Subject: paraffin embedding stations for our rental fleet

We rent histology equipment to hospital laboratories. We need a benchtop embedding station: heated wax tank, dispenser, two warm trays for moulds and cassettes, heated work plate, small cold spot and magnifier lamp. Units change hands every few months and are used hard all day. We would take 150 a year at up to €3,000 each, tooling spread over the first 300.

It may take 650 × 720 mm of bench, plugs and leads apart, stand 550 mm high and weigh 32 kg. The work surface must be no more than 150 mm above the bench. Operators lean on the front edge with 100 N and press on the plate with 50 N.

The tank holds at least 4.5 L, ready from solid within 4 hours; each tray takes 1.2 L. Warm areas are adjustable up to 70 °C. Under the dispenser we need 60 mm of free height and up to 100 mL a minute, adjustable. One hand must start it with a push under 3 N, and it must shut if the power fails. Eight forceps stay warm. The cold spot takes a 50 × 40 mm mould and holds 5 °C in a 25 °C room. Waste wax, at least 0.8 L between emptyings, must stay out of the electrics.

Supply is 220 V, 50 Hz, 1,100 W at most, through a C14 inlet. Our pedals have two-pin GX16 plugs, our cold tables four-pin ones. Cassettes are 40 × 28 × 6 mm. IEC 61010-1 and 61010-2-010 apply. Our workshop wants to change any heater, sensor or relay without taking the housing off.

You have, we understand, machining, welding, sheet-metal and board assembly in house or nearby, and suppliers for castings, mouldings, formed and printed plastics, rubber, springs and finishes.

## Design

## What wax, forearms and the socket ask for

Filled to the brim, the tank holds 318 × 122 × 134 mm = 5.2 L, which at 0.78 kg/L weighs 40 N. The front edge carries 100 N and the work plate 50 N. Melting 4.5 L (3.5 kg) from 20 to 65 °C takes about 3.5 × (2.5 × 45 + 200) = 1,090 kJ. Mats rated 180 W at 230 V give 165 W at 220 V: 110 minutes without losses, which leaves margin in 4 hours.

## Where the wax stands and how it comes down

| Choice | Taken | Alternative | Why it loses |
|---|---|---|---|
| Tank | High at the rear, gravity feed | Under the deck, with a pump | Only 89 mm lies between chassis floor and deck. At 75 mm of wax, 4.5 L needs 600 cm², where the trays and wiring go, plus a pump that freezes solid overnight |
| Valve | At the nozzle | At the tank | The 70 mm of pipe above the valve seat would run on: 2 mL after each fill |
| Tank heat | Mats on floor and both long walls | Floor mat only | 180 W on 231 cm² is 0.78 W/cm²; the mats' adhesive bears 0.75, and the walls would get only what the spreader brings up from the floor |
| Housing | Vacuum-formed shells | Injection moulding | A €40,000 set of tools, a guess, adds €133 to each of 300 units |

The work surface lies at 131.5 mm, the tank floor at 335.5 mm and the nozzle tip at 204 mm. A nearly empty tank therefore still gives 131 mm of wax, or 780 × 9.81 × 0.131 = 1,000 Pa. At 100 mL/min the 636 mm pipe with its 6 mm bore takes about 170 Pa of this. A 4 mm bore would take five times as much.

## One hand on the mould

The mould pushes a hinged paddle behind the nozzle, which trips a sealed microswitch. The return spring gives 1.9 N at rest and 2.6 N at the stop, 29 mm below the pivot. The switch adds about 0.8 N at 66 mm. At a mould 73 mm below the pivot this makes (2.6 × 29 + 0.8 × 66) / 73 = 1.8 N.

The valve is a bought 12 V solenoid operator on a seat milled in the heated block. A full tank loads the 5 mm seat with only 0.03 N, so its 6 N works against its own closing spring. A needle with six turns of 0.5 mm sets the flow. Two 60 W cartridges heat the post, which warms the valve block and two forceps blocks of five wells each.

## Warm deck, cold spot

Each tray stands in a closed, heated well. At 1.4 L the wax is 18 mm under the grips. The 10 mm work plate has channels 6 mm wide and 3 mm deep that lead wax through eight drains into two drawers of 162 × 123.5 × 42 mm = 0.84 L each. Work at one end fills only one of them, and at 28 mm deep that one would hold 0.56 L. A cassette lies flat in the 49 mm between the front and rear channels.

The cold spot is 60 × 54 mm, and 24 mm of housing and air separates it from the warm plate. Four disc springs of 210 N clamp its thermoelectric module between cap and heat sink through an acetal surround, so no metal bridges hot and cold. A fan blows the heat out through the floor.

The lamp turns on a bush in the deck. A wave washer holds it by friction, and a pin stops it at 50° each way, so its lead is not twisted off. Its axis is upright, so on a level bench the head's weight gives no turning torque.

## What carries the loads

A steel pan carries everything. Rails and cross beams hold the deck, and two uprights hold the tank by its rim on ceramic spacers. Under the hand rest, two steel frames take most of the forearms' load off the plastic. If all 100 N stand on the edge of a lip, right above one foot of the frame, that foot sees 100 × 15.5 / 9 mm³ = 172 MPa, against about 200 MPa yield. The lips end 46 mm behind the front face; ahead of them the plastic carries the load itself. At the very front, 100 N act 106 mm ahead of the station's front feet: 10.6 N·m. With 29 kg, a centre of mass 38 mm behind those feet already balances it.

## Materials and processes for 150 a year

| Pieces | Material | Process and what it asks |
|---|---|---|
| Base and tower shells | ABS V0 | Vacuum forming: 1° draft, rounded creases, routed openings |
| Tank lid, lamp head, dispenser and lens covers | PA12 | Laser sintering: hollows and undercuts without tools |
| Pan, rails, guides, uprights, shelf, rest frames | Galvanised DX51D, 1.5 mm | Laser and brake: inside radius equal to thickness |
| Cross beams | S235 tube | Sawn and drilled |
| Tank, drawer pans | Stainless 304, 1 mm (tank rim 1.5 mm) | Laser and brake, ends welded on |
| Tank outlet; wax pipe | Stainless 304 | Turned; bent at 24 mm radius |
| Tray lids, centre panel, paddle | Stainless 304 | Laser; the paddle also bent |
| Deck plate, trays, wells | Aluminium 5052-H32 | Laser; the deck's hinge pockets milled; trays and wells bent and welded |
| Work plate, post, valve block, forceps blocks | Aluminium 6061-T6 | Milled; bores reachable from flat faces |
| Nozzle; needle | Brass C360; stainless 303 | Turned |
| Cold surround, paddle bearings | Acetal | Milled |

Bought parts include the heaters, sensors, cut-outs, relays, 12 V supply, touch screen, fan, lens, hinges, fittings and connectors.

## Heat limits, wires and spilt wax

The heaters take 180 W (tank), 300 W (trays), 142 W (plate), 120 W (dispenser) and 20 W (pipe): 762 W. These are ratings at 230 V; at 220 V they come to 697 W. The 12 V supply draws about 120 W at its full output of 100 W, which makes about 820 W. Every zone has a sensor and an independent 95 °C cut-out. A guard relay drops all heaters when a zone passes 80 °C or a sensor fails.

Mains wires to the deck's heaters run under the deck, and those of the dispenser end at the underside of its post. The lamp's lead runs inside its arm. A filler neck walls the hatch down to the tank. Sealant closes the joints round wells, work plate and cold spot.

## Building and opening it

The pan is fitted first with guides, electrics and cooler, then with wells and work plate. The deck comes down complete with dispenser, lamp arm and pipe. Uprights and tank follow, then the bonded housing, the sealant, the rear panel and the lamp head.

## Check against the brief

- Bench space: met, 583 × 648 mm over buttons and sockets, with the drawers shut. Height: met, 489 mm.
- Mass: 29 kg estimated; to be weighed.
- Work surface: met, 131.5 mm.
- Front edge, 100 N: to be tested; the rest frame sees up to 172 MPa, and the plastic ahead of it is not calculated. Plate, 50 N: met. Even if its end had no leg, the 22 mm neck beside the cold spot, 7 mm thick under its channels, would see 50 × 211 / (22 × 7² / 6) = 59 MPa, against 240 MPa yield.
- Tank: met, 4.5 L stands 18 mm under the rim. Ready in 4 hours, and 70 °C in every zone: to be tested.
- Trays: met, 1.4 L each.
- Under the nozzle: met, 72 mm. Flow: estimated 130 mL/min; to be tested.
- One-hand push: missed for a mould held high. One on the plate takes 1.8 N, calculated; switch force to be tested. Less than 43 mm below the pivot the push passes 3 N. Level with the nozzle tip, 12 mm below the pivot, the switch alone takes 0.8 × 66 / 12 = 4.4 N, so a weaker return spring and a place for the switch nearer the pivot have to be worked out. Shut without power: met, by the valve's spring.
- Forceps: met, ten.
- Cold spot: size met; 5 °C to be tested.
- Waste: not shown if all work is done at one end. Each drawer holds 0.84 L, but filled to the brim; 0.8 L stands 2 mm lower, only 3 mm under the drains. How level the wax sets there is to be tested; if it heaps up, the drawers must be larger. Spills kept from the electrics: to be tested.
- 220 V, 1,100 W: met, about 820 W. C14 and both GX16 sockets: met. Cassettes: met.
- Hard use all day, and a new user every few months: not shown. The life of valve, microswitch and hinges has to be worked out from the fills a day, and a packed station tested for transport.
- IEC 61010-1 and 61010-2-010: to be tested.
- Service without removing the housing: missed. Supply, relays, controller and the tank's sensor are reached through the rear panel. For the heaters, and for the sensors under the deck, the sealant is cut and the housing lifted off. The tank cannot come out before that either, as its screw heads have only 3 to 4 mm of room under the tower's top. The tank must get a mounting and a pipe joint that let it out at the rear without lifting: the pipe sits 14 mm deep in its fitting, and the filler neck is 2 mm above the rim. The sealed deck keeps wax off the wiring, and I know no cheap way into it, so I ask the buyer: may the housing come off for the parts under it?
- Price: not costed; parts, labour and tooling over 300 units must be added up against the €3,000 before release. Formed and printed covers, and sheet pieces without special tools, serve it.

One weak spot remains: the tank's bare wall when a low tank starts up. The wall mats' heat then runs down the 2 mm spreader to the floor. With 120 W each they would reach about 135 °C, and a hand refilling the tank could be burnt. They have 10 W each, which makes the wall 10 × 48 / (0.138 × 2 × 300) = 6 K hotter than the floor: 76 °C at the highest setting. Bare steel as hot as that burns a hand within about a second, so the tank lid must carry a hot-surface sign, which the model does not have yet. Work plate, trays and forceps blocks, bare metal at up to 70 °C, need one too. The lagging over the mats must be glass-fibre felt, which also bears the 95 °C at which the cut-out opens; the model only says felt so far. This start needs testing.

## Stiff paddle, shut-in tank

The model below still has the stiff paddle and the shut-in tank. Both must change before release, tank lid and deck must get their hot-surface signs, and the lagging must be specified as glass-fibre felt.

design.py (build123d, millimetres) builds the pieces and their assembly, and ends with product, the parts list, where each made piece names the folder of its shop programs. Its other words: bodies: what moves as one, the first standing still; joins: how the copies of a body hold; joints: a tree, each at 0 in the pose drawn; after: joints that move first; holds_by: the pair that keeps a setting, or hand, or load; loose: taken away before the rest moves; stops: copies that meet at the end of a range; followers: pushed along until they touch; springs: their two ends; cables: drawn only; order: each copy with the way it comes from, and how far; show: about six seconds of the product at work; comes_out: pulls right out; carries: the load of its use; yearly: how many are made in a year; spec: the ratings, loads, sizes and flows of such a product; drives: what moves each axis. Part 1 of 4:

FILE: design.py
"""Paraffin embedding station: heated wax tank, dispenser, two warm trays, work plate, cold spot and magnifier lamp.

x runs to the right from the middle, y from the front face to the rear, z up from the bench.
Some pieces that occur once are drawn where they sit; the others stand on their own origin.
"""
import math
from collections import namedtuple
from functools import cache

from build123d import *


LOW = (Align.CENTER, Align.CENTER, Align.MIN)
HIGH = (Align.CENTER, Align.CENTER, Align.MAX)
SIDES = (-1, 1)
UP, DOWN, LEFT, RIGHT, FORE, AFT = (0, 0, 1), (0, 0, -1), (-1, 0, 0), (1, 0, 0), (0, -1, 0), (0, 1, 0)
Bore = namedtuple("Bore", "at way d depth pitch", defaults=(0,))  # way: into the work; with a pitch it is tapped


def tan(degrees):
    return math.tan(math.radians(degrees))


def sin(degrees):
    return math.sin(math.radians(degrees))


def cos(degrees):
    return math.cos(math.radians(degrees))


def both_sides(points):
    """The points on the left, then on the right."""
    return [(side * x, *rest) for side in SIDES for x, *rest in points]


def grid(xs, ys):
    return [(x, y) for x in xs for y in ys]


def spread(pitch, count, middle=0):
    return [middle + (k - (count - 1) / 2) * pitch for k in range(count)]


def level(points, z):
    return [(x, y, z) for x, y in points]


def facing(point, way=UP):
    """A place whose z looks that way."""
    return Plane(point, z_dir=way).location


def bores(points, way, d, depth, pitch=0):
    return [Bore(point, way, d, depth, pitch) for point in points]


# ---- Shells
HALF_WIDTH, DEPTH, HEIGHT = 288, 636, 487
SKIRT_Z, RIM_Z, SEAM_Z = 20, 133, 148  # lower edge, top of the base; the joint of base and tower runs on along the sides
WALL = 3.5
DRAFT = 1  # of the formed walls
CORNER_R, EDGE_R = 16, 7
REST_Y, REST_DROP = 50, 12  # the hand rest curves down toward the front
TOWER_Y, STEP_R = 457, 3  # the sheet is drawn over this crease, so it is rounded
FLARE_Y = 430  # from here the base widens with the tower's draft
ARCH_R, SHOULDER_R = 3000, 40
BULGE_R, BULGE_Y, BULGE_Z = 2000, 431, 295  # the fascia is part of a sphere
BROW_Y, BROW_Z, BROW_LEAN = 436, 430, 47
CHIN_Y, CHIN_LEAN = 456, 28
FASCIA_R, CREASE_R, WING_R = 10, 25, 8
WING_Y, WING_SLOPE = 449, 35  # floor of the two recesses, slope of their walls
WING_X, WING_WAIST, WING_Z = 80, 86, (259, 359)
WING_SPLAY = (10, 13)  # of the lower and the upper wall
SCREEN_X, SCREEN_Z, SCREEN_W, SCREEN_H = 176, 311, 154, 88
HATCH_W, HATCH_L, HATCH_Y, TANK_Y = 292, 94, 557, 554
FILLER_WALL, FILLER_GAP = 6, 2  # neck under the hatch, and its bead on the tank
GAP, SHELL_GAP = 0.5, 1  # between cut pieces; round lids, plates and fronts in the formed shells
DRAWER_X, DRAWER_W, NOTCH_Z, NOTCH_R = 148, 174, 82, 1.5
NOTCH_HALF = DRAWER_X + DRAWER_W / 2 + SHELL_GAP
BUTTON_X, BUTTON_Z, BUTTON_HOLE = 254, 50, 22.25
COLD_Y, COLD_W, COLD_L = 53, 60, 54
ROUTER_R = 2
PLAY, SEAM_GAP = 0.05, 0.2  # bond lines
STRAP_Y, STRAP_L, STRAP_H, STRAP_T = 545, 130, 30, 3
BLOCK, BLOCK_OUT, BLOCK_IN = 20, 16, 6  # size, and its screw from the wall and from the inner face
BLOCK_Y, BLOCK_Z = (50, 480, 585), (190, 420)  # on the floor, at the rear panel
BOSS_D, BOSS_H, BOSS_BORE = 12, 8, 4
BOSSES = grid((SCREEN_X - 10, SCREEN_X + 50), spread(116, 2, SCREEN_Z))
APRON_T, APRON_LAP = 7, 12  # the apron is a piece of its own, and its joint with the shell shows
TOP_WALL, PULL_W, PULL_L, PULL_Y = 2.5, 72, 20, 549
PULL_LIP, PULL_LIP_T, PULL_WALL = 7, 2, 1.2
LINER_T, LINER_SCREWS = 0.8, grid((-130, 130), spread(66, 2, HATCH_Y))

# ---- Fasteners
M3, M4, M5 = 0.5, 0.7, 0.8  # pitches
FREE_M3, FREE_M4, FREE_M5, SINK_M3 = 3.4, 4.5, 5.5, 6.8  # clearance holes, countersink
TIGHT = 0.02  # a pressed pin's hole is reamed so much under
CLINCH = {3: (4.2, 6.3, 1.5), 4: (5.4, 7.9, 2)}  # shank, body, height
RIVET_HOLE, STUD_HOLE = 3.3, 5
PORT_D, PORT_PITCH = 9.73, 0.907  # G1/8, ISO 228

# ---- Chassis
STEEL, FLOOR = 1.5, 36.5  # sheet, top of the pan
PAN_X, PAN_Y, PAN_LIP = 282, (16, 634), 15.5
PAN_EAR_X, PAN_EAR_Y = (238, 276), 9  # flat ears beside the drawers shut the gap behind the skirt against fingers
FEET, FOOT_H = grid((-268, 268), (106, 614)), 13
FOOT_HOLE = 11  # for a blind rivet nut M8
BEAM_L, BEAM_W, BEAM_H, BEAM_T, BEAM_ACCESS = 556, 40, 15, 1, 10  # across, under the pan
GUIDE_Y, GUIDE_H, GUIDE_LIP, GUIDE_PLAY = (40, 128), 43.5, 17, 1
GUIDE_HOLE, GUIDE_HOLES = 10.5, (70, 120)  # from its wall, from the front
MOUTH_Y, MOUTH_ANGLE, MOUTH_L = 21, 30, 12  # lead-in of the guides
ROOF_T, ROOF_FRONT, ROOF_NOSE, ROOF_HOLE = 1, 9, 91, 9
FRAME_Y, FRAME_H, FRAME_LIP, FRAME_FOOT, FRAME_LEG, FRAME_ARCH = 60, 48.3, 14, 19, 24, 9  # under the hand rest
RAIL_X, RAIL_Y, RAIL_L, RAIL_H, RAIL_LIP = (64, 279), 320, 264, 89, 18
RAIL_HOLE, RAIL_TOPS, RAIL_FEET, RAIL_ARCH = 10, spread(90, 3), (-116, 116), (200, 24)
UPRIGHT_X, UPRIGHT_Y, UPRIGHT_W, UPRIGHT_H, UPRIGHT_LIP = 176, 559, 150, 424, 22
UPRIGHT_HOLE, UPRIGHT_ENDS, UPRIGHT_BACKS, UPRIGHT_WINDOW = 12, (-45, 45), spread(160, 3), (150, 90)
SHELF_L, SHELF_LIP, SHELF_DROP, GROMMET = 136, 20, 12, (-90, 590)
BACK_T, BACK_LOW = 1.5, [(x, 27.5) for x in spread(200, 3)]
INLET, BACK_EARTH, SOCKETS = (-120, 150), (-65, 170), [(90, 150), (130, 150)]
VENT_L, VENT_W, VENTS = 44, 4, [(x, z) for x in (*spread(10, 5, -240), *spread(10, 13, 0), *spread(10, 5, 240)) for z in (100, 370)]

# ---- Deck and lids
DECK_TOP, PANEL_T, DECK_T, DECK_X, DECK_REAR = 131.5, 2, 4, 279.5, 453
PANEL_Z, DECK_Z = DECK_TOP - PANEL_T, DECK_TOP - PANEL_T - DECK_T
LID_X, LID_W, FOLD_Y, HINGE_Y, LID_GAP = 162.5, 205, 222, 306, 0.3
HINGE_X, HINGE_L, HINGE_D, HINGE_Z = (-52, 52), 20, 4, 131.7
FOLD_D, LEAF_T, LEAF_W = 5, 0.8, 12
LEAF_POCKET, LEAF_DEEP = (24, 30), 1.2  # in the deck
KNOB_Y = 142
LID_STUDS = grid((-80, 80), (335, 438))
WELL_W, WELL_L, SLOT_X, SLOT_Y = 183, 169, 17.5, 258  # openings of the deck
TRAY_W, TRAY_L, TRAY_H, TRAY_T, TRAY_Y = 180, 166, 66.5, 1.5, 219  # 1.4 litres stand 18 under the grips
GRIP_L, GRIP_W = 80, 18
SEAT_W, SEAT_L, SEAT_H, SEAT_T, SEAT_Z = 188, 174, 67, 2, 57.5
SEAT_LEGS, SEAT_LEG_H, SEAT_SENSOR, SEAT_MAT = grid((-82, 82), (-62, 62)), 20, 30, (150, 140)  # the sensor is so high on the rear wall
DRAWER_T, FRONT_T, BIN_W, BIN_H, BIN_Y = 1, 4, 164, 43, (4.5, 130)  # one drawer alone holds 0.84 litres

# ---- Work plate
PLATE_X, PLATE_Y, PLATE_T = 265.5, (62.5, 126.5), 10
NOTCH_X, NOTCH_Y = 54.5, 104.5
STEM_X, STEM_Y = 51.5, 185.5
CHANNEL_W, CHANNEL_DEEP, CHANNEL_IN = 6, 3, 4.5
FIELD_X, FIELD_Y, RIBS = 161, 152, 5
PLATE_Z = DECK_TOP - PLATE_T
DRAINS = grid([x for side in SIDES for x in spread(120, 2, side * DRAWER_X)], (PLATE_Y[0] + CHANNEL_IN, PLATE_Y[1] - CHANNEL_IN))
DRAIN_D, DRAIN_BORE, DRAIN_L, DRAIN_IN = 6, 4, 46, 5
PLATE_LEGS, PLATE_SENSOR = both_sides([(253, 83.5), (40, 137)]), (0, 115.5)  # the sensor lies between the three mats
PLATE_MAT, STEM_MAT = (184, 44, 152, 94.5), (90, 34, 0, 164)  # size and middle
SENSOR_SCREWS, SENSOR_DEEP, EAR_T, MAT_T = (-12, 12, 26, -26), 5.2, 1.2, 1.5  # cut-out, ring sensor and earth

# ---- Cold spot
CAP_TOP, CAP_H, CAP_BRIM, COLD_BEAD_TOP = 129, 16, 3, 130
PELTIER_W, PELTIER_T, SEAL_T, LEAD_X, LEAD_SLOT, LEAD_DEEP = 40, 3.8, 5.5, 15, 4, 3
SINK_W, SINK_L, SINK_H, SINK_BASE, FIN_T, FINS = 84, 70, 42, 10, 2, 9
SINK_TOP = CAP_TOP - CAP_H - PELTIER_T
SURROUND_W, SURROUND_Z = 92, (SINK_TOP + 0.4, 123)
CAP_PROBE, SINK_PROBE = (22, 119.5), (0, SINK_TOP - SINK_BASE / 2)  # x and z of the sensor and of the cut-out
CLAMP_WASHER, DISC_H = (3.2, 9, 0.8), 0.45  # under the surround's screws; the disc spring as fitted
SINK_SCREWS, DUCT_SCREW_Z = grid((-38, 38), spread(44, 2, COLD_Y)), 90
FAN_W, FAN_T, FAN_BORE, FAN_HUB, FAN_SCREWS = 60, 25, 57, 31, grid((-25, 25), (-25, 25))
DUCT_H, GRILLE_W, GRILLE = 38, 4, spread(6, 9)

# ---- Tank and pipe
TANK_W, TANK_L, TANK_H, TANK_T = 320, 124, 135, 1
SPACER_H, RIM_X, RIM_Y, MOUTH = 10, 200, (490, 618), (276, 80)
TANK_TOP = FLOOR + UPRIGHT_H + SPACER_H
TANK_Z, LINER_Z = TANK_TOP - TANK_H, TANK_TOP + STEEL
OUTLET_D, OUTLET_H, OUTLET_BRIM = 18, 14, (30, 2)
SPREADER_W, SPREADER_H, SPREADER_T, SPREADER_HOLE, SPREADER_STUDS = 314, 110, 2, 36, grid((-150, 150), spread(84, 2, TANK_Y))
WALL_MAT, WALL_MAT_Z = (300, 80), TANK_Z + 48  # size and middle
TANK_SENSOR, LAGGING_T, LAGGING_H, LAGGING_Z = -60, 8, 104, TANK_Z + 72
LAGGED_L = TANK_L + 2 * (PLAY + SPREADER_T + MAT_T)
WAX_X, RISER_Y, RISER_SEAL = 9, 194, (9, 1.15)  # seat of an O-ring 6 x 1.5
PIPE_D, PIPE_WALL, PIPE_R, PIPE_Z, PIPE_STOP, SLEEVE_D = 8, 1, 24, 70, 8, 20
SLEEVE_SHORT, CUFF_D = 16, 26  # the cuffs go on from the sleeve's ends, over the fittings

# ---- Dispenser
POST_X, POST_Y, POST_TOP = 29, (186, 262), 228
NOSE_Y, NOSE_Z = 178.3, (135, 170)  # behind the paddle: its stop, and the seat of its switch
POST_FEET, HEAD_SCREWS = grid((-24, 24), (224, 250)), grid((-20, 20), (208, 228))
PROBE = {"heater": (6, 60), "cut-out": (6, 25), "sensor": (4, 25)}
POST_PROBES, POST_EARTH = [("heater", (-6, 215)), ("heater", (-6, 229)), ("cut-out", (-6, 245))], (8, 228)  # their mains wires stay under the deck
VALVE_PROBE, PROBE_Z = 4, 242
RISER_LEADS, RISER_LANE = {"valve": 14, "dispenser sensor": 4, "fill light": -6}, POST_Y[1] + 4  # they rise behind the post
VALVE_X, VALVE_Y, VALVE_H, VALVE_NOSE = 26, (131, 235), 25, 8
VALVE_TOP = POST_TOP + VALVE_H
SEAT_Y, ORIFICE_Z, STROKE, GALLERY_Z = 188.5, 244, 1.5, 238
NEEDLE_SEAT, NEEDLE_TURNS, FINE = 5, 6, 0.5
GLAND_D, GLAND_DEEP, GLAND_MOUTH, GLAND_LEAD = 6, 18, 7, 30  # bore of the needle's O-ring, reamed H7 to Ra 0.8; width and slope of its lead-in
KEEPER_Y, KEEPER_H, KEEPER_SCREWS = (143, 164), 24, [(160, 233), (151, 248.5)]
NOZZLE_Y, NOZZLE_D, NOZZLE_L = 150, 9, 24
NOZZLE_BORE, NOZZLE_THREAD = 3, (6, 7)
FILL_LIGHT = (-14, 143)
PADDLE_W, PADDLE_T, PADDLE_DOWN, PADDLE_UP, PADDLE_AHEAD, PADDLE_REST = 60, 1.5, 79, 8, 5.3, -4
PIVOT_Y, PIVOT_Z, PIVOT_D, PADDLE_SWING = 182.2, 216, 3, 5
BEARING_X, BEARING_W, BEARING_Y, BEARING_Z, BEARING_SCREW = 23.2, 10, 178.7, 203, 208
STOP_Y, STOP_Z = PIVOT_Y - PADDLE_AHEAD * cos(PADDLE_REST) - PADDLE_UP * sin(PADDLE_REST), 222.5  # lip of the bearings
SPRING, SPRING_FITTED, SPRING_FREE, SPRING_IN = (-8, 187), 25.1, 32, 14
# The switch trips after 0.6 to 1 of its 2.1 of travel; the paddle meets the post's nose at 1.55, 27 behind the nozzle.
SWITCH, SWITCH_PITCH, SWITCH_POCKET, SWITCH_LEAD = (20, 183.7, 152.5), 13, (212, 139, 166), (24, 208)
COVER_X, COVER_Y, COVER_Z, COVER_R, COVER_SKIRT = 32, 273, (228, 290), 36, (187, 194.3)
COVER_SCREWS = both_sides([(22, 170)])
WARMER_W, WARMER_Y, WARMER_H = 21, (190, 276), 62
WELLS, WELL_DEEP = [(264, 12), (244.5, 12), (229, 10), (215.5, 8), (201.5, 6.5)], 50
WARMER_SCREWS = [(254.5, 188), (208.3, 188), (254.5, 149)]

# ---- Lamp
LAMP, SWIVEL = (-30, 307), 50  # the head stays out of the lids' way
BUSH_HEAD, BUSH_D, BUSH_L, JOURNAL, WASHER_GAP = 6, 16, 20, 12, 0.7
CLAMP_X, CLAMP_W, CLAMP_T, CLAMP_SLIT, CLAMP_SCREW = (-20, 32), 22, 12, 3, -13
STOP_R, STOP_PIN_D, STOP_PIN_L, STOP_PIN_IN = 25, 6, 24, 10
COLLAR_D, COLLAR_H, BUSH_TOP = 19, 8, PANEL_Z + BUSH_HEAD
ARM_D, ARM_WALL, ARM_TOP, ARM_R, ARM_END, HEAD_TILT = 18, 1.5, 283, 70, 42, 11
HEAD_R, HEAD_Z, CAP_R, CAP_T = (74, 68), (-2, -24), 74, 4
NECK_W, NECK_Y, NECK_Z, SOCKET_Y, NECK_SCREW = 54, (62, 104), (-16, 15), 86, 96
FLAP_PIN, FLAP_OPEN, FLAP_EAR, FLAP_KNUCKLE = (71, 1.2), 135, 8, 3.2
FLAP_PIN_D, FLAP_PIN_L, FLAP_PIN_IN = 3, 24, 16
LENS_R, LENS_Z, RING_R, RING_Z, DIFFUSER_R, DIFFUSER_T = 50, -11, (53, 64), -12, (52.7, 65.3), 2
RING_SCREWS = [(58.5 * cos(a), 58.5 * sin(a)) for a in (30, 150, 270)]

# ---- Electrics
ZONES = ("tank", "left tray", "plate", "dispenser", "pipe", "right tray")
RELAY_X, RELAY_Y, RELAY_PITCH, RELAY_TABS = spread(52, 6), 596, 47.6, (12.7, 24.3)
SUPPLY, SUPPLY_HOLES = (-100, 508), grid((-52.5, 52.5), (-38.5, 38.5))
BAR, BAR_PITCH, BAR_WAYS = (-36, 363), 86, spread(7, 10)
EARTHS = {"inlet": (-164, 618), "rear panel": (-164, 586), "supply": (-80, 446), "tank": (-110, 446),
          "left tray": (-136, 385), "right tray": (188, 385), "plate": (-36, 296), "post": (-36, 256)}  # a stud for each wire
GUARD, GUARD_PITCH = (-228, 566), 44  # the relay ahead of all heaters
BOARD, BOARD_W, BOARD_L, BOARD_T, BOARD_HOLES = (100, 509.5, 45), 140, 95, 1.6, grid((-64, 64), (-41.5, 41.5))
FRONT_PLUGS = ("valve", "fill light", "lamp", "fan", "paddle", "dispenser sensor", "pipe sensor", "plate sensor", "left tray sensor", "right tray sensor", "cold sensor")
REAR_PLUGS = (*[f"{zone} relay" for zone in ZONES], "guard relay", "tank sensor", "pedal")
PLUGS = {**{name: (-52 + 10 * k, -40) for k, name in enumerate(FRONT_PLUGS)}, **{name: (-52 + 10 * k, 40) for k, name in enumerate(REAR_PLUGS)},
         "link": (42, 40), "supply": (-62, 15), "cooler": (-62, -15), "left button": (62, -22), "right button": (62, -4), "screen": (62, 16)}


# ======================================== Features
def drill(holes):
    """Cuts the holes into the part in hand; a tapped one gets two pitches more of its tap drill."""
    for at, way, d, depth, pitch in holes:
        with Locations(facing(at, way)):
            Cylinder(d / 2, depth, align=LOW, mode=Mode.SUBTRACT)
            if pitch:
                Cylinder(round(d - pitch, 1) / 2, depth + 2 * pitch, align=LOW, mode=Mode.SUBTRACT)


def drill_point(hole):
    """The cone that a twist drill leaves at the end of a blind hole."""
    with Locations(facing(Vector(hole.at) + Vector(hole.way) * hole.depth, hole.way)):
        Cone(hole.d / 2, 0, 0.3 * hole.d, align=LOW, mode=Mode.SUBTRACT)


def countersink(points, way):
    """Seats for ISO 10642 M3."""
    with Locations(*[facing(point, way) for point in points]):
        Cone(SINK_M3 / 2, FREE_M3 / 2, (SINK_M3 - FREE_M3) / 2, align=LOW, mode=Mode.SUBTRACT)


def turned(profile):
    """A solid of revolution about z from its (radius, z) outline."""
    with BuildPart() as solid:
        with BuildSketch(Plane.XZ):
            Polygon(*profile, align=None)
        revolve(axis=Axis.Z)
    return solid.part


def between(x, y, z, mode=Mode.ADD):
    """A block between three pairs of limits."""
    with Locations((min(x), min(y), min(z))):
        Box(abs(x[1] - x[0]), abs(y[1] - y[0]), abs(z[1] - z[0]), align=Align.MIN, mode=mode)


def folded(width, length, t, legs):
    """A sheet on z = 0 with flanges bent at an inside radius of t. legs: the height on each side that has one, negative if it is bent down."""
    x0, x1, y0, y1 = [sign * (size / 2 - 2 * t * (side in legs)) for side, sign, size in ((LEFT, -1, width), (RIGHT, 1, width), (FORE, -1, length), (AFT, 1, length))]
    runs = {RIGHT: ((x1, y1), y1 - y0), AFT: ((x0, y1), x1 - x0), LEFT: ((x0, y0), y1 - y0), FORE: ((x1, y0), x1 - x0)}
    with BuildPart() as sheet:
        between((x0, x1), (y0, y1), (0, t))
        for side, high in legs.items():
            corner, run = runs[side]
            along, way = Vector(side).cross(Vector(UP)), math.copysign(1, high)
            with BuildSketch(Plane((*corner, t * (high < 0)), x_dir=side, z_dir=along * way)):
                with BuildLine():
                    RadiusArc((0, 0), (2 * t, 2 * t), -2 * t)
                    Polyline((2 * t, 2 * t), (2 * t, abs(high)), (t, abs(high)), (t, 2 * t))
                    RadiusArc((t, 2 * t), (0, t), t)
                    Line((0, t), (0, 0))
                make_face()
            extrude(amount=run, dir=along)
    return sheet.part


def end_wall(width, high, t):
    """The flat wall that closes a U of the same sheet."""
    with BuildPart() as wall:
        with BuildSketch():
            Rectangle(width, high, align=(Align.CENTER, Align.MIN))
            fillet(vertices().group_by(Axis.Y)[0], 2 * t)
        extrude(amount=t)
    return wall.part


# ======================================== Shells
def shell_half_width(y, z):
    return HALF_WIDTH - (z - SKIRT_Z) * tan(DRAFT) + max(y - FLARE_Y, 0) * tan(DRAFT)


@cache
def base_form(wall=0, past=0):
    """The base as a solid, `wall` inside its skin; `past` runs it on beyond its three trimmed edges."""
    floor, rear, top = SKIRT_Z - past, DEPTH + past, SEAM_Z + past
    half, front = shell_half_width(0, floor) - wall, wall - past * tan(DRAFT)
    rest_r = (REST_Y**2 + REST_DROP**2) / (2 * REST_DROP) - wall
    with BuildPart() as form:
        with BuildSketch(Plane.XY.offset(floor)) as plan:
            right = [(half, front), (half, FLARE_Y), (half + (rear + 20 - FLARE_Y) * tan(DRAFT), rear + 20)]
            Polygon(*right, *[(-x, y) for x, y in right[::-1]], align=None)
            fillet(plan.vertices().group_by(Axis.Y)[0], CORNER_R + past * tan(DRAFT) - wall)
            fillet(plan.vertices().filter_by_position(Axis.Y, FLARE_Y - 1, FLARE_Y + 1), 1000)
        extrude(amount=top - floor + 1, taper=DRAFT)
        with BuildSketch(Plane.YZ) as side:
            with BuildLine():
                rest = CenterArc((REST_Y, RIM_Z - wall - rest_r), rest_r, 90, 40)
                step = TOWER_Y + wall
                Polyline(rest @ 0, (step, RIM_Z - wall), (step + (top - RIM_Z + wall) * tan(3), top), (rear, top), (rear, floor), ((rest @ 1).X, floor), rest @ 1)
            make_face()
            fillet(side.vertices().sort_by_distance((step, RIM_Z - wall))[0], STEP_R + wall)
        extrude(amount=2 * HALF_WIDTH, both=True, mode=Mode.INTERSECT)
        crown = [e for e in form.edges() if RIM_Z - 25 < e.bounding_box().min.Z < top - 0.1 and e.center().Y < rear - 1 and (abs(e.center().X) > 100 or e.center().Y < 10)]
        fillet(crown, EDGE_R - wall)
    return form.part


def plate_outline(margin=0):
    """Right half of the work plate's edge, from the notch round the cold spot to the rear of the bar."""
    return [(NOTCH_X - margin, NOTCH_Y - margin), (NOTCH_X - margin, PLATE_Y[0] - margin), (PLATE_X + margin, PLATE_Y[0] - margin), (PLATE_X + margin, PLATE_Y[1] + margin)]


def mirrored(right):
    """A whole outline from its right half."""
    return [*right, *[(-x, y) for x, y in right[::-1]]]


def deck_window():
    with BuildSketch() as window:
        Polygon(*mirrored([*plate_outline(SHELL_GAP)[:3], (PLATE_X + SHELL_GAP, DECK_REAR + SHELL_GAP)]), align=None)
        fillet(window.vertices(), ROUTER_R + GAP)
    return window.sketch


def cold_window():
    with BuildSketch() as window:
        with Locations((0, COLD_Y)):
            RectangleRounded(COLD_W + 2 * SHELL_GAP, COLD_L + 2 * SHELL_GAP, ROUTER_R + SHELL_GAP)
    return window.sketch


def make_base_shell():
    with BuildPart() as shell:
        add(base_form())
        add(base_form(WALL, 1), mode=Mode.SUBTRACT)
        with BuildSketch(Plane.XY.offset(RIM_Z + 1)):
            add(deck_window())
            add(cold_window())
        extrude(amount=-10, mode=Mode.SUBTRACT)
        with BuildSketch(Plane.XZ.offset(-10)):
            RectangleRounded(2 * NOTCH_HALF, 2 * NOTCH_Z, NOTCH_R)
        extrude(amount=20, mode=Mode.SUBTRACT)
        with Locations(*[Location((side * BUTTON_X, 0, BUTTON_Z), (90, 0, 0)) for side in SIDES]):
            Cylinder(BUTTON_HOLE / 2, 20, mode=Mode.SUBTRACT)
    return shell.part


def tower_outline(half, top, floor, wall=0):
    """The tower from behind: upright sides, round shoulders and an arched top."""
    with BuildSketch() as outline:
        with Locations((0, top - ARCH_R)):
            Circle(ARCH_R - wall)
        with Locations((0, floor)):
            Rectangle(2 * (half - wall), 2 * top, align=(Align.CENTER, Align.MIN), mode=Mode.INTERSECT)
        fillet(outline.vertices().group_by(Axis.Y)[-1], SHOULDER_R - wall)
    return outline.sketch


def wing_cutter(wall):
    """The right-hand recess of the fascia, from its floor forward."""
    (low, high), run = WING_Z, 260
    with BuildPart() as cutter:
        with BuildSketch(Plane.XZ.offset(-WING_Y - wall)) as floor:
            with BuildLine():
                ThreePointArc((WING_X, low), (WING_WAIST, (low + high) / 2), (WING_X, high))
                Polyline((WING_X, high), (WING_X + run, high + run * tan(WING_SPLAY[1])), (WING_X + run, low - run * tan(WING_SPLAY[0])), (WING_X, low))
            make_face()
            fillet(floor.vertices().group_by(Axis.X)[0], 6)
            if wall:
                offset(amount=wall * tan(45 - WING_SLOPE / 2))
        extrude(amount=30, taper=-WING_SLOPE)
        fillet(cutter.faces().sort_by(Axis.Y)[-1].edges(), 4 + wall)
    return cutter.part


@cache
def tower_form(wall=0, past=0):
    """The tower as a solid, `wall` inside its skin; `past` runs it on beyond its two trimmed edges."""
    grow, floor = past * tan(DRAFT), SEAM_Z - 60
    with BuildPart() as form:
        with BuildSketch(Plane.XZ.offset(-DEPTH - past)):
            add(tower_outline(shell_half_width(DEPTH, SEAM_Z), HEIGHT + 1.5, floor, wall - grow))
        extrude(amount=DEPTH + past - BULGE_Y + 5, taper=DRAFT)
        with Locations(Location((0, BULGE_Y + BULGE_R, BULGE_Z))):
            Sphere(BULGE_R - wall, mode=Mode.INTERSECT)
        split(bisect_by=Plane((0, BROW_Y, BROW_Z), z_dir=(0, cos(BROW_LEAN), -sin(BROW_LEAN))).offset(wall))
        split(bisect_by=Plane((0, CHIN_Y, SEAM_Z), z_dir=(0, cos(CHIN_LEAN), sin(CHIN_LEAN))).offset(wall))
        fillet([e for e in form.edges() if abs(e.center().X) < 100 and e.center().Y < CHIN_Y and SEAM_Z < e.center().Z < HEIGHT - 20], CREASE_R - wall)
        fillet([e for e in form.edges() if e.bounding_box().max.Y < DEPTH - 20 and e.center().Z > floor + 10 and (e.bounding_box().size.X < HALF_WIDTH or e.center().Z > HEIGHT - 20)], FASCIA_R - wall)
        add([wing_cutter(wall), mirror(wing_cutter(wall), Plane.YZ, mode=Mode.PRIVATE)], mode=Mode.SUBTRACT)
        fascia = form.faces().filter_by(GeomType.SPHERE).sort_by(SortBy.AREA)[-1]
        fillet([e for rim in fascia.inner_wires() for e in rim.edges()], WING_R - wall)
        split(bisect_by=Plane.XY.offset(SEAM_Z + SEAM_GAP - past))
    return form.part


def hatch(grow=0):
    with BuildSketch() as opening:
        with Locations((0, HATCH_Y)):
            RectangleRounded(HATCH_W + 2 * (SHELL_GAP + grow), HATCH_L + 2 * (SHELL_GAP + grow), 5.5 + grow)
    return opening.sketch


def screen_window():
    with BuildSketch() as window:
        with Locations((SCREEN_X, SCREEN_Z)):
            RectangleRounded(SCREEN_W + 2 * GAP, SCREEN_H + 2 * GAP, ROUTER_R + 2 * GAP)
    return window.sketch


def make_tower_shell():
    with BuildPart() as shell:
        add(tower_form())
        add(tower_form(WALL, 1), mode=Mode.SUBTRACT)
        with BuildSketch(Plane.XY.offset(HEIGHT)):
            add(hatch())
        extrude(amount=12, both=True, mode=Mode.SUBTRACT)
        with BuildSketch(Plane.XZ.offset(-WING_Y)):
            add(screen_window())
        extrude(amount=WALL + 1, both=True, mode=Mode.SUBTRACT)
    return shell.part


def filler_ring(z0, z1):
    with BuildPart() as wall:
        with BuildSketch(Plane.XY.offset(z0)):
            add(hatch(FILLER_WALL))
            add(hatch(), mode=Mode.SUBTRACT)
        extrude(amount=z1 - z0)
    return wall.part


def make_filler_neck():
    """Walls the hatch down to the tank's rim, so that what is spilt there runs into the tank."""
    with BuildPart() as neck:
        add(filler_ring(LINER_Z + FILLER_GAP, HEIGHT))
        add(tower_form(WALL, 1), mode=Mode.INTERSECT)
    return neck.part


def make_apron():
    """Fills the front between the two drawers; its tongue is bonded behind the shell."""
    half, high = DRAWER_X - DRAWER_W / 2 - SHELL_GAP, NOTCH_Z - SKIRT_Z - 0.2
    with BuildPart() as apron:
        between((-half, half), (0, APRON_T), (0, high + APRON_LAP))
        between((-half, half), (0, WALL + PLAY), (high, high + APRON_LAP), Mode.SUBTRACT)
    return apron.part


def make_strap():
    with BuildPart() as strap:
        with BuildSketch():
            RectangleRounded(STRAP_L, STRAP_H, 2)
        extrude(amount=STRAP_T)
    return strap.part


BLOCK_BORES = [Bore((0, 0, 0), UP, 5, BLOCK)]


def make_shell_block():
    with BuildPart() as block:
        with BuildSketch(Plane.XZ):
            Polygon((-BLOCK_IN, 0), (BLOCK_OUT, 0), (BLOCK_OUT - BLOCK * tan(DRAFT), BLOCK), (-BLOCK_IN, BLOCK), align=None)
        extrude(amount=BLOCK / 2, both=True)
        drill(BLOCK_BORES)
    return block.part


def make_screen_boss():
    with BuildPart() as boss:
        Cylinder(BOSS_D / 2, BOSS_H, align=LOW)
        drill([Bore((0, 0, 0), UP, BOSS_BORE, BOSS_H)])
    return boss.part


def lid_plan(inset=0):
    with BuildSketch() as plan:
        with Locations((0, HATCH_Y)):
            RectangleRounded(HATCH_W - 2 * inset, HATCH_L - 2 * inset, 4.5 - inset)
    return plan.sketch


PULL_H = HEIGHT - PULL_LIP_T - LINER_Z - LINER_T


def pull_plan(grow=0):
    """The room for the fingers: the mouth, and behind it the undercut beneath the lid's middle."""
    with BuildSketch() as plan:
        with Locations((0, PULL_Y + PULL_LIP / 2)):
            RectangleRounded(PULL_W + 2 * grow, PULL_L + PULL_LIP + 2 * grow, 1 + grow)
    return plan.sketch


def make_tank_lid():
    """A hollow piece of the tower's top; the air in it keeps it cool."""
    foot = LINER_Z + LINER_T
    with BuildPart() as room:
        extrude(Pos(0, 0, foot) * lid_plan(TOP_WALL), amount=30)
        add(tower_form(WALL, 1), mode=Mode.INTERSECT)
        with Locations(*level(LINER_SCREWS, foot)):
            Cylinder(3.5, 30, align=LOW, mode=Mode.SUBTRACT)
    with BuildPart() as lid:
        extrude(Pos(0, 0, foot) * lid_plan(), amount=30)
        add(tower_form(), mode=Mode.INTERSECT)
        add(room.part, mode=Mode.SUBTRACT)
        extrude(Pos(0, 0, foot) * pull_plan(PULL_WALL + 0.2), amount=PULL_H, mode=Mode.SUBTRACT)
        with BuildSketch(Plane((0, PULL_Y, foot))):
            RectangleRounded(PULL_W, PULL_L, 1)
        extrude(amount=30, mode=Mode.SUBTRACT)
        drill(bores(level(LINER_SCREWS, foot), UP, 2.3, 10))
    return lid.part


def make_lid_pull():
    """A cup under the lid's skin, which is its lip."""
    with BuildPart() as pull:
        extrude(pull_plan(PULL_WALL), amount=PULL_H)
        extrude(Pos(0, 0, PULL_WALL) * pull_plan(), amount=PULL_H, mode=Mode.SUBTRACT)
    return pull.part


def make_lid_liner():
    with BuildPart() as liner:
        extrude(lid_plan(), amount=LINER_T)
        drill(bores(level(LINER_SCREWS, 0), UP, 3.2, LINER_T))
    return liner.part


# ======================================== Chassis
FRONT_FACE = Location((0, 0, SKIRT_Z), (-DRAFT, 0, 0))
GUIDE_X, ROOF_Z = BIN_W / 2 + GUIDE_PLAY, FLOOR + GUIDE_H
BAY_HALF = GUIDE_X + GUIDE_LIP
GUIDES = [Plane((side * DRAWER_X + way * GUIDE_X, 0, FLOOR + GUIDE_H / 2), (0, 0, -way), (way, 0, 0)) for side in SIDES for way in SIDES]
FRAME_RIVETS, ROOF_RIVETS = [both_sides([(x, y) for x in spread(2 * (GUIDE_X + GUIDE_HOLE), 2, DRAWER_X)]) for y in GUIDE_HOLES]
GUIDE_RIVETS = FRAME_RIVETS + ROOF_RIVETS
RAIL_SCREWS = both_sides([(x - RAIL_HOLE, RAIL_Y + y) for x in RAIL_X for y in RAIL_FEET])
PANEL_STUDS, DECK_SCREWS = [both_sides([(x - RAIL_HOLE, RAIL_Y + y) for y in RAIL_TOPS]) for x in RAIL_X]
UPRIGHT_Z = FLOOR + UPRIGHT_H / 2
UPRIGHT_SCREWS = both_sides([(UPRIGHT_X + UPRIGHT_HOLE, UPRIGHT_Y + y) for y in UPRIGHT_ENDS])
UPRIGHT_REAR = both_sides([(UPRIGHT_X + UPRIGHT_HOLE, UPRIGHT_Z + z) for z in UPRIGHT_BACKS])
SHELF_Z = UPRIGHT_Z - SHELF_DROP
FLOOR_BLOCKS = both_sides([(shell_half_width(y, FLOOR) - WALL - BLOCK_OUT - PLAY, y) for y in BLOCK_Y])
REAR_BLOCKS = both_sides([(shell_half_width(PAN_Y[1], SEAM_Z) - WALL - BLOCK_OUT - PLAY, z) for z in BLOCK_Z])
BACK_SCREWS = [*BACK_LOW, *UPRIGHT_REAR, *REAR_BLOCKS]
TRAY_LEGS = [(side * LID_X + x, TRAY_Y + y) for side in SIDES for x, y in SEAT_LEGS]
FLOOR_NUTS = [*grid(RELAY_X, spread(RELAY_PITCH, 2, RELAY_Y)), *grid(BAR[:1], spread(BAR_PITCH, 2, BAR[1])), *grid(GUARD[:1], spread(GUARD_PITCH, 2, GUARD[1]))]
SUPPLY_SCREWS = [(SUPPLY[0] + x, SUPPLY[1] + y) for x, y in SUPPLY_HOLES]
BOARD_SCREWS = [(BOARD[0] + x, BOARD[1] + y) for x, y in BOARD_HOLES]
FAN_HOLES = [(x, COLD_Y + y) for x, y in FAN_SCREWS]


def make_pan():
    holes = [(FEET, FOOT_HOLE), (GUIDE_RIVETS, RIVET_HOLE), (RAIL_SCREWS + UPRIGHT_SCREWS + FLOOR_BLOCKS + PLATE_LEGS + FAN_HOLES, FREE_M4),
             (TRAY_LEGS + SUPPLY_SCREWS, FREE_M3), (FLOOR_NUTS, CLINCH[4][0]), (BOARD_SCREWS, CLINCH[3][0]), (EARTHS.values(), 4)]
    with BuildPart() as pan:
        with Locations(Location((0, sum(PAN_Y) / 2, FLOOR), (180, 0, 0))):
            add(folded(2 * PAN_X, PAN_Y[1] - PAN_Y[0], STEEL, dict.fromkeys((LEFT, RIGHT, FORE, AFT), PAN_LIP)))
        for side in SIDES:
            between((side * (PAN_EAR_X[0] - 2), side * PAN_X), (0, PAN_Y[0] + 2 * STEEL), (0, FLOOR), Mode.SUBTRACT)
            between([side * x for x in PAN_EAR_X], (PAN_EAR_Y, PAN_Y[0] + 2 * STEEL), (FLOOR - STEEL, FLOOR))
        with BuildSketch(Plane.XY.offset(FLOOR)):
            for points, d in holes:
                with Locations(*points):
                    Circle(d / 2)
            for x in GRILLE:
                with Locations((x, COLD_Y)):
                    SlotOverall(round(2 * math.sqrt((FAN_BORE / 2 - 1) ** 2 - x**2)), GRILLE_W, rotation=90)
        extrude(amount=-STEEL, mode=Mode.SUBTRACT)
        drill(bores([(x, PAN_Y[1], z) for x, z in BACK_LOW], FORE, CLINCH[4][0], STEEL))
    return pan.part


BEAM_SCREWS = both_sides([(x - RAIL_HOLE, 0) for x in RAIL_X])
BEAM_BORES = [*bores(level(BEAM_SCREWS, 0), DOWN, FREE_M4, BEAM_T), *bores(level(BEAM_SCREWS, -BEAM_H), UP, BEAM_ACCESS, BEAM_T)]


def make_cross_beam():
    """Carries the inner rails, and with them deck and dispenser, out to the pan's sides."""
    with BuildPart() as beam:
        with BuildSketch(Plane.YZ):
            with Locations((0, -BEAM_H / 2)):
                RectangleRounded(BEAM_W, BEAM_H, 2 * BEAM_T)
                RectangleRounded(BEAM_W - 2 * BEAM_T, BEAM_H - 2 * BEAM_T, BEAM_T, mode=Mode.SUBTRACT)
        extrude(amount=BEAM_L / 2, both=True)
        drill(BEAM_BORES)
    return beam.part


def make_guide():
    """A channel that lies on its web, the same both ways up; its front end flares to catch a drawer that is started aside."""
    half, turn = GUIDE_H / 2 - 2 * STEEL, Vector(-cos(MOUTH_ANGLE), sin(MOUTH_ANGLE)) * MOUTH_L
    with BuildPart() as guide:
        with Locations((0, sum(GUIDE_Y) / 2)):
            add(folded(GUIDE_H, GUIDE_Y[1] - GUIDE_Y[0], STEEL, dict.fromkeys((LEFT, RIGHT), GUIDE_LIP)))
        with BuildSketch(Plane.YZ):
            with BuildLine():
                outer, inner = [CenterArc((MOUTH_Y, 2 * STEEL), r, -90, -MOUTH_ANGLE) for r in (2 * STEEL, STEEL)]
                Polyline(outer @ 1, outer @ 1 + turn, inner @ 1 + turn, inner @ 1)
                Polyline(inner @ 0, (GUIDE_Y[0], STEEL), (GUIDE_Y[0], 0), outer @ 0)
            make_face()
        extrude(amount=half, both=True)
        for side in SIDES:
            drill(bores([(side * GUIDE_H / 2, y, GUIDE_HOLE) for y in GUIDE_HOLES], (-side, 0, 0), RIVET_HOLE, STEEL))
    return guide.part


def make_bay_roof():
    """Earthed roof and back of a drawer's bay: it shuts the wiring off, and keeps the drawer from tipping and from going too far in."""
    back = BIN_Y[1] + GAP + ROOF_T
    drains = [(x - DRAWER_X, y) for x, y in DRAINS if x > 0]
    with BuildPart() as roof:
        with Locations((0, (GUIDE_Y[0] + back) / 2)):
            add(folded(2 * BAY_HALF, back - GUIDE_Y[0], ROOF_T, {AFT: -GUIDE_H}))
        between((-ROOF_NOSE, ROOF_NOSE), (ROOF_FRONT, GUIDE_Y[0]), (0, ROOF_T))
        drill(bores(level(drains, 0), UP, ROOF_HOLE, ROOF_T) + bores(level(grid(spread(2 * (GUIDE_X + GUIDE_HOLE), 2), GUIDE_HOLES), 0), UP, RIVET_HOLE, ROOF_T))
    return roof.part


def make_rest_frame():
    """Stands over a drawer's guides and takes the forearm's weight off the shell. Lies on its web, its top toward +x."""
    with BuildPart() as frame:
        add(folded(FRAME_H, 2 * BAY_HALF, STEEL, {LEFT: -FRAME_FOOT, RIGHT: FRAME_LIP}))
        with BuildSketch():
            with Locations((-FRAME_H / 2, 0)):
                RectangleRounded(2 * FRAME_ARCH, 2 * (BAY_HALF - FRAME_LEG), 4)
        extrude(amount=FRAME_FOOT, both=True, mode=Mode.SUBTRACT)
        drill(bores([(-FRAME_H / 2, side * (GUIDE_X + GUIDE_HOLE), FRAME_Y - GUIDE_HOLES[0]) for side in SIDES], RIGHT, RIVET_HOLE, STEEL))
    return frame.part


def make_rail():
    """A channel that lies on its web, its top toward +x; the arch lets leads and a nut driver pass."""
    with BuildPart() as rail:
        add(folded(RAIL_H, RAIL_L, STEEL, {LEFT: RAIL_LIP, RIGHT: RAIL_LIP}))
        with BuildSketch():
            with Locations((-RAIL_H / 2, 0)):
                RectangleRounded(2 * RAIL_ARCH[1], RAIL_ARCH[0], 8)
        extrude(amount=RAIL_LIP, mode=Mode.SUBTRACT)
        drill(bores([(RAIL_H / 2, y, RAIL_HOLE) for y in RAIL_TOPS], LEFT, CLINCH[3][0], STEEL))
        drill(bores([(-RAIL_H / 2, y, RAIL_HOLE) for y in RAIL_FEET], RIGHT, CLINCH[4][0], STEEL))
    return rail.part


def make_upright():
    """Lies on its web; it is the same both ways up, and so serves both sides."""
    with BuildPart() as upright:
        add(folded(UPRIGHT_H, UPRIGHT_W, STEEL, dict.fromkeys((LEFT, RIGHT, AFT), UPRIGHT_LIP)))
        with BuildSketch():
            with GridLocations(UPRIGHT_H / 2, 0, 2, 1):
                RectangleRounded(*UPRIGHT_WINDOW, 15)
        extrude(amount=STEEL, mode=Mode.SUBTRACT)
        for side in SIDES:
            drill(bores([(side * UPRIGHT_H / 2, y, UPRIGHT_HOLE) for y in UPRIGHT_ENDS], (-side, 0, 0), CLINCH[4][0], STEEL))
        drill(bores([(x, UPRIGHT_W / 2, UPRIGHT_HOLE) for x in UPRIGHT_BACKS], FORE, CLINCH[4][0], STEEL))
        drill(bores([(0, y, 0) for y in UPRIGHT_ENDS], UP, RIVET_HOLE, STEEL))
    return upright.part


def make_shelf():
    """Ties the uprights and screens the electrics from the tank's heat."""
    with BuildPart() as shelf:
        with Locations((0, UPRIGHT_Y)):
            add(folded(2 * UPRIGHT_X, SHELF_L, STEEL, dict.fromkeys((LEFT, RIGHT, FORE, AFT), SHELF_LIP)))
        drill([Bore((WAX_X, TANK_Y, 0), UP, SLEEVE_D + 4, STEEL), Bore((*GROMMET, 0), UP, 20, STEEL)])
        for side in SIDES:
            drill(bores([(side * UPRIGHT_X, UPRIGHT_Y + y, SHELF_DROP) for y in UPRIGHT_ENDS], (-side, 0, 0), RIVET_HOLE, STEEL))
    return shelf.part


def make_rear_panel():
    with BuildPart() as panel:
        with BuildSketch():
            add(tower_outline(shell_half_width(DEPTH, SEAM_Z), HEIGHT + 1.5, FLOOR - PAN_LIP, WALL + SHELL_GAP))
            with Locations(*BACK_SCREWS):
                Circle(FREE_M4 / 2, mode=Mode.SUBTRACT)
            with Locations(*VENTS):
                SlotOverall(VENT_L, VENT_W, rotation=90, mode=Mode.SUBTRACT)
            with Locations(BACK_EARTH):
                Circle(2, mode=Mode.SUBTRACT)
            with Locations(*SOCKETS):  # GX16
                Circle(16.2 / 2, mode=Mode.SUBTRACT)
            with Locations(INLET):  # IEC 60320 C14 with switch and fuse
                RectangleRounded(27.5, 47.5, 2, mode=Mode.SUBTRACT)
                with GridLocations(40, 0, 2, 1):
                    Circle(FREE_M3 / 2, mode=Mode.SUBTRACT)
        extrude(amount=BACK_T)
    return panel.part


# ======================================== Tank and pipe
def make_tank_body():
    with BuildPart() as body:
        add(folded(TANK_W - 2 * TANK_T, TANK_L, TANK_T, {FORE: TANK_H, AFT: TANK_H}))
        drill([Bore((WAX_X, 0, 0), UP, OUTLET_D + 0.2, TANK_T)])
    return body.part


def make_tank_wall():
    return end_wall(TANK_L, TANK_H, TANK_T)


def make_tank_rim():
    with BuildPart() as rim:
        with BuildSketch():
            with Locations((0, sum(RIM_Y) / 2)):
                RectangleRounded(2 * RIM_X, RIM_Y[1] - RIM_Y[0], 4)
            with Locations((0, HATCH_Y)):
                RectangleRounded(*MOUTH, 3, mode=Mode.SUBTRACT)
            with Locations(*UPRIGHT_SCREWS):
                Circle(FREE_M4 / 2, mode=Mode.SUBTRACT)
        extrude(amount=STEEL)
    return rim.part


def make_tank_outlet():
    """G1/8 right through: the strainer from above, the pipe's fitting from below."""
    (brim, thick), r = OUTLET_BRIM, OUTLET_D / 2
    return turned([(PORT_D / 2, TANK_T), (r, TANK_T), (r, 0), (brim / 2, 0), (brim / 2, -thick), (r, -thick), (r, 0.5 - OUTLET_H), (r - 0.5, -OUTLET_H), (PORT_D / 2, -OUTLET_H)])


def sensor_bores(x, y, depth, pitch=0):
    """For M3 clinch studs, or tapped."""
    return bores([(x + along, y, 0) for along in SENSOR_SCREWS], UP, 3, depth, pitch)


def make_heat_spreader():
    """Lies on heat paste against the tank's floor and long walls, so that sensor and cut-out feel all three mats even when the tank is dry."""
    with BuildPart() as spreader:
        with Locations((0, TANK_Y)):
            add(folded(SPREADER_W, LAGGED_L - 2 * MAT_T, SPREADER_T, {FORE: SPREADER_H, AFT: SPREADER_H}))
        drill([Bore((WAX_X, TANK_Y, 0), UP, SPREADER_HOLE, SPREADER_T), *bores(level(SPREADER_STUDS, 0), UP, STUD_HOLE, SPREADER_T), *sensor_bores(TANK_SENSOR, TANK_Y, SPREADER_T)])
    return spreader.part


def lagging(length):
    with BuildPart() as pad:
        Box(length, LAGGING_H, LAGGING_T, align=LOW)
    return pad.part


def make_long_lagging():
    return lagging(TANK_W)


def make_short_lagging():
    return lagging(LAGGED_L)


PIPE_ENDS = (DECK_TOP - PIPE_STOP, TANK_Z - OUTLET_H - PIPE_STOP)


def along_pipe(outside, inside, short=0):
    with BuildPart() as tube:
        with BuildLine() as path:
            FilletPolyline((WAX_X, RISER_Y, PIPE_ENDS[0] - short), (WAX_X, RISER_Y, PIPE_Z), (WAX_X, TANK_Y, PIPE_Z), (WAX_X, TANK_Y, PIPE_ENDS[1] - short), radius=PIPE_R)
        with BuildSketch(Plane((WAX_X, RISER_Y, PIPE_ENDS[0] - short))):
            Circle(outside / 2)
            Circle(inside / 2, mode=Mode.SUBTRACT)
        sweep(path=path.line)
    return tube.part


def make_wax_pipe():
    return along_pipe(PIPE_D, PIPE_D - 2 * PIPE_WALL)


# ======================================== Deck, lids, trays and drawers
DECK_FRONT = PLATE_Y[1] + GAP
HINGES = [side * LID_X + x for side in SIDES for x in HINGE_X]
LEAD_HOLES = [SWITCH_LEAD, *[(x, RISER_LANE) for x in RISER_LEADS.values()]]
REAR_STUDS = [(side * LID_X + x, y) for side in SIDES for x, y in LID_STUDS]


def deck_outline(half, lamp_hole):
    """What deck plate and centre panel share: notches for the work plate's stem and the dispenser's leads, and the dispenser's and lamp's holes."""
    stem_x, stem_y = STEM_X + GAP, STEM_Y + GAP
    with BuildSketch() as outline:
        Polygon(*mirrored([(SLOT_X, SLOT_Y), (SLOT_X, stem_y), (stem_x, stem_y), (stem_x, DECK_FRONT), (half, DECK_FRONT), (half, DECK_REAR)]), align=None)
        fillet(outline.vertices().filter_by(lambda v: abs(v.X) < half), ROUTER_R + GAP)
        for points, d in ((POST_FEET, FREE_M4), (LEAD_HOLES, 6), ([LAMP], lamp_hole)):
            with Locations(*points):
                Circle(d / 2, mode=Mode.SUBTRACT)
    return outline.sketch


def leaf_pocket(x):
    with BuildSketch() as pocket:
        with Locations((x, HINGE_Y)):
            RectangleRounded(*LEAF_POCKET, 4.5)
    return pocket.sketch

def deck_blank():
    with BuildPart() as deck:
        with BuildSketch():
            add(deck_outline(DECK_X, BUSH_D + 0.2))
            with Locations(*both_sides([(LID_X, TRAY_Y)])):
                RectangleRounded(WELL_W, WELL_L, 2, mode=Mode.SUBTRACT)
            for points, d in ((PANEL_STUDS + REAR_STUDS, STUD_HOLE), (DECK_SCREWS, FREE_M3)):
                with Locations(*points):
                    Circle(d / 2, mode=Mode.SUBTRACT)
            with BuildLine(mode=Mode.PRIVATE) as way:  # the slot's ends stop the lamp's pin
                end = SWIVEL - math.degrees(GAP / STOP_R)
                CenterArc(LAMP, STOP_R, -end, 2 * end)
            SlotArc(way.wire(), STOP_PIN_D + 2 * GAP, mode=Mode.SUBTRACT)
        extrude(amount=DECK_T)
    return deck.part


def make_deck_plate():
    with BuildPart() as deck:
        add(deck_blank())
        countersink(level(DECK_SCREWS, DECK_T), DOWN)
        for x in HINGES:
            extrude(Pos(0, 0, DECK_T) * leaf_pocket(x), amount=-LEAF_DEEP, mode=Mode.SUBTRACT)
    return deck.part


def make_centre_panel():
    with BuildPart() as panel:
        extrude(deck_outline(LID_X - LID_W / 2 - GAP, COLLAR_D + GAP), amount=PANEL_T, dir=UP)
    return panel.part


def lid_leaf(front, rear, notched):
    """A strip of the tray's cover, notched for the knuckles if it ends at the hinge."""
    with BuildPart() as leaf:
        with BuildSketch():
            with Locations((0, (front + rear) / 2)):
                RectangleRounded(LID_W, rear - front, 1)
            if notched:
                with Locations(*[(x, HINGE_Y) for x in HINGE_X]):
                    Rectangle(HINGE_L + 2 * LID_GAP, HINGE_D + 2 * LID_GAP, mode=Mode.SUBTRACT)
        extrude(amount=PANEL_T)
    return leaf.part


def make_lid_flap():
    with BuildPart() as flap:
        add(lid_leaf(DECK_FRONT, FOLD_Y - LID_GAP, False))
        drill([Bore((0, KNOB_Y, 0), UP, FREE_M4, PANEL_T)])
    return flap.part


def make_tray_lid():
    return lid_leaf(FOLD_Y + LID_GAP, HINGE_Y - LID_GAP, True)


def make_lid_panel():
    return lid_leaf(HINGE_Y + LID_GAP, DECK_REAR, True)


def make_tray_seat():
    """With its two ends a closed well, sealed under the deck: it warms the tray from all sides and keeps what drips past it."""
    with BuildPart() as seat:
        add(folded(SEAT_W - 2 * SEAT_T, SEAT_L, SEAT_T, {FORE: SEAT_H, AFT: SEAT_H}))
        drill(bores([(x, SEAT_L / 2, SEAT_SENSOR) for x in SENSOR_SCREWS], FORE, 3, SEAT_T))
    return seat.part


def make_seat_end():
    return end_wall(SEAT_L, SEAT_H, SEAT_T)


def make_tray_body():
    return folded(TRAY_W - 2 * TRAY_T, TRAY_L, TRAY_T, {FORE: TRAY_H, AFT: TRAY_H})


def make_tray_end():
    """Its grip is bent inward, over the wax."""
    with BuildPart() as end:
        add(end_wall(TRAY_L, TRAY_H, TRAY_T))
        with Locations((0, TRAY_H)):
            add(folded(GRIP_L, 4 * TRAY_T, TRAY_T, {AFT: GRIP_W}))
        fillet(end.edges().group_by(Axis.Z)[-1].filter_by(Axis.Y), 5)
    return end.part


def make_drawer_body():
    return folded(BIN_W, BIN_Y[1] - BIN_Y[0] - 2 * DRAWER_T, DRAWER_T, {LEFT: BIN_H, RIGHT: BIN_H})


def make_drawer_end():
    return end_wall(BIN_W, BIN_H, DRAWER_T)


def make_drawer_front():
    """Hangs below the chassis, where the fingers pull it."""
    with BuildPart() as front:
        with BuildSketch():
            RectangleRounded(DRAWER_W, NOTCH_Z - SHELL_GAP - SKIRT_Z, 1, align=(Align.CENTER, Align.MIN))
        extrude(amount=FRONT_T)
    return front.part


# ======================================== Work plate and cold spot
def channels():
    """Centre lines of the wax channels and of the grooves between the trimmer's ribs."""
    front, rear, end = PLATE_Y[0] + CHANNEL_IN, PLATE_Y[1] - CHANNEL_IN, PLATE_X - CHANNEL_IN
    notch_x, notch_y, stem_x, stem_y = NOTCH_X + CHANNEL_IN, NOTCH_Y + CHANNEL_IN, STEM_X - CHANNEL_IN, STEM_Y - CHANNEL_IN
    right = [((notch_x, rear), (notch_x, front)), ((notch_x, front), (end, front)), ((end, front), (end, rear)), ((FIELD_X, rear), (FIELD_X, front)), ((stem_x, notch_y), (stem_x, stem_y))]
    across = [((-x, y), (x, y)) for x, y in ((end, rear), (notch_x, notch_y), (stem_x, FIELD_Y), (stem_x, stem_y))]
    trimmer = [((-end, y), (-FIELD_X, y)) for y in spread((rear - front) / RIBS, RIBS - 1, (front + rear) / 2)]
    return [*[((side * a[0], a[1]), (side * b[0], b[1])) for side in SIDES for a, b in right], *across, ((0, stem_y), (0, notch_y)), *trimmer]


def work_plate_plan():
    with BuildSketch() as plan:
        Polygon(*mirrored([*plate_outline(), (STEM_X, PLATE_Y[1]), (STEM_X, STEM_Y)]), align=None)
        fillet(plan.vertices().filter_by(lambda v: (round(abs(v.X), 1), round(v.Y, 1)) not in ((NOTCH_X, NOTCH_Y), (STEM_X, PLATE_Y[1]))), ROUTER_R)
        fillet(plan.vertices().filter_by(lambda v: (round(abs(v.X), 1), round(v.Y, 1)) in ((NOTCH_X, NOTCH_Y), (STEM_X, PLATE_Y[1]))), CHANNEL_W / 2)
    return plan.sketch


PLATE_BORES = [*bores(level(DRAINS, 0), UP, DRAIN_D + PLAY, DRAIN_IN), *bores(level(DRAINS, 0), UP, DRAIN_BORE, PLATE_T - CHANNEL_DEEP),
               *bores(level(PLATE_LEGS, 0), UP, 4, 6.1, M4), *sensor_bores(*PLATE_SENSOR, SENSOR_DEEP, M3)]


def make_work_plate():
    with BuildPart() as plate:
        extrude(work_plate_plan(), amount=PLATE_T, dir=UP)
        with BuildSketch(Plane.XY.offset(PLATE_T)):
            for a, b in channels():
                SlotCenterPoint((Vector(a) + Vector(b)) / 2, b, CHANNEL_W)
        extrude(amount=CHANNEL_DEEP, dir=DOWN, mode=Mode.SUBTRACT)
        drill(PLATE_BORES)
    return plate.part


def make_drain_tube():
    with BuildPart() as tube:
        Cylinder(DRAIN_D / 2, DRAIN_L, align=HIGH)
        Hole(DRAIN_BORE / 2)
    return tube.part


def cap_plan(grow=0):
    with BuildSketch() as plan:
        with Locations((0, COLD_Y)):
            RectangleRounded(COLD_W + 2 * grow, COLD_L + 2 * grow, ROUTER_R + grow)
    return plan.sketch


CAP_BORES = [Bore((CAP_PROBE[0], COLD_Y + COLD_L / 2, CAP_PROBE[1] - CAP_TOP + CAP_H), FORE, *PROBE["sensor"])]


def make_cold_cap():
    with BuildPart() as cap:
        extrude(cap_plan(), amount=CAP_H)
        extrude(cap_plan(CAP_BRIM), amount=CAP_BRIM)
        drill(CAP_BORES)
        drill_point(CAP_BORES[0])
    return cap.part


SURROUND_H = SURROUND_Z[1] - SURROUND_Z[0]
SURROUND_REBATE = CAP_TOP - CAP_H + CAP_BRIM - SURROUND_Z[0]
SURROUND_BORES = [Bore((CAP_PROBE[0], COLD_Y + SINK_L / 2, CAP_PROBE[1] - SURROUND_Z[0]), FORE, PROBE["sensor"][0], (SINK_L - COLD_L) / 2)]


def make_cold_surround():
    """Draws the cap and the Peltier module down on the sink, on heat paste, with the 840 N of four disc springs; no metal bridges the module."""
    with BuildPart() as surround:
        with Locations((0, COLD_Y)):
            Box(SURROUND_W, SINK_L, SURROUND_H, align=LOW)
        extrude(cap_plan(0.2), amount=SURROUND_H, mode=Mode.SUBTRACT)
        extrude(cap_plan(CAP_BRIM + 0.2), amount=SURROUND_REBATE, mode=Mode.SUBTRACT)
        between(spread(LEAD_SLOT, 2, LEAD_X), (COLD_Y, COLD_Y + SINK_L), (0, LEAD_DEEP), Mode.SUBTRACT)
        drill(bores(level(SINK_SCREWS, 0), UP, FREE_M3, SURROUND_H) + SURROUND_BORES)
    return surround.part


def make_cold_seal():
    """Keeps moist air from the cold side; the module's two leads fill its slit."""
    with BuildPart() as seal:
        with BuildSketch():
            RectangleRounded(COLD_W, COLD_L, 2)
            Rectangle(PELTIER_W + 1, PELTIER_W + 1, mode=Mode.SUBTRACT)
            with Locations((LEAD_X, COLD_L / 2)):
                Rectangle(LEAD_SLOT, COLD_L, mode=Mode.SUBTRACT)
        extrude(amount=SEAL_T)
    return seal.part


def sink_section():
    """Across the fins, from the top face down; the two outer fins take the screws."""
    inner = SINK_W / 2 - SINK_BASE
    pitch = (2 * inner + FIN_T) / (FINS + 1)
    comb = [p for x in spread(pitch, FINS + 1) for p in ((x - (pitch - FIN_T) / 2, -SINK_H), (x - (pitch - FIN_T) / 2, -SINK_BASE), (x + (pitch - FIN_T) / 2, -SINK_BASE), (x + (pitch - FIN_T) / 2, -SINK_H))]
    return [(-SINK_W / 2, 0), (-SINK_W / 2, -SINK_H), *comb, (SINK_W / 2, -SINK_H), (SINK_W / 2, 0)]


DUCT_SCREWS = [(math.copysign(SINK_W / 2 + STEEL, x), y, DUCT_SCREW_Z) for x, y in SINK_SCREWS]
SINK_BORES = [Bore((SINK_PROBE[0], COLD_Y + SINK_L / 2, SINK_PROBE[1] - SINK_TOP), FORE, *PROBE["cut-out"]), *bores(level(SINK_SCREWS, 0), DOWN, 3, 12, M3),
              *[Bore((math.copysign(SINK_W / 2, x), y, z - SINK_TOP), LEFT if x > 0 else RIGHT, 3, 5.5, M3) for x, y, z in DUCT_SCREWS]]


def make_heat_sink():
    with BuildPart() as sink:
        with BuildSketch(Plane.XZ.offset(-COLD_Y)):
            Polygon(*sink_section(), align=None)
        extrude(amount=SINK_L / 2, both=True)
        drill(SINK_BORES)
        drill_point(SINK_BORES[0])
    return sink.part
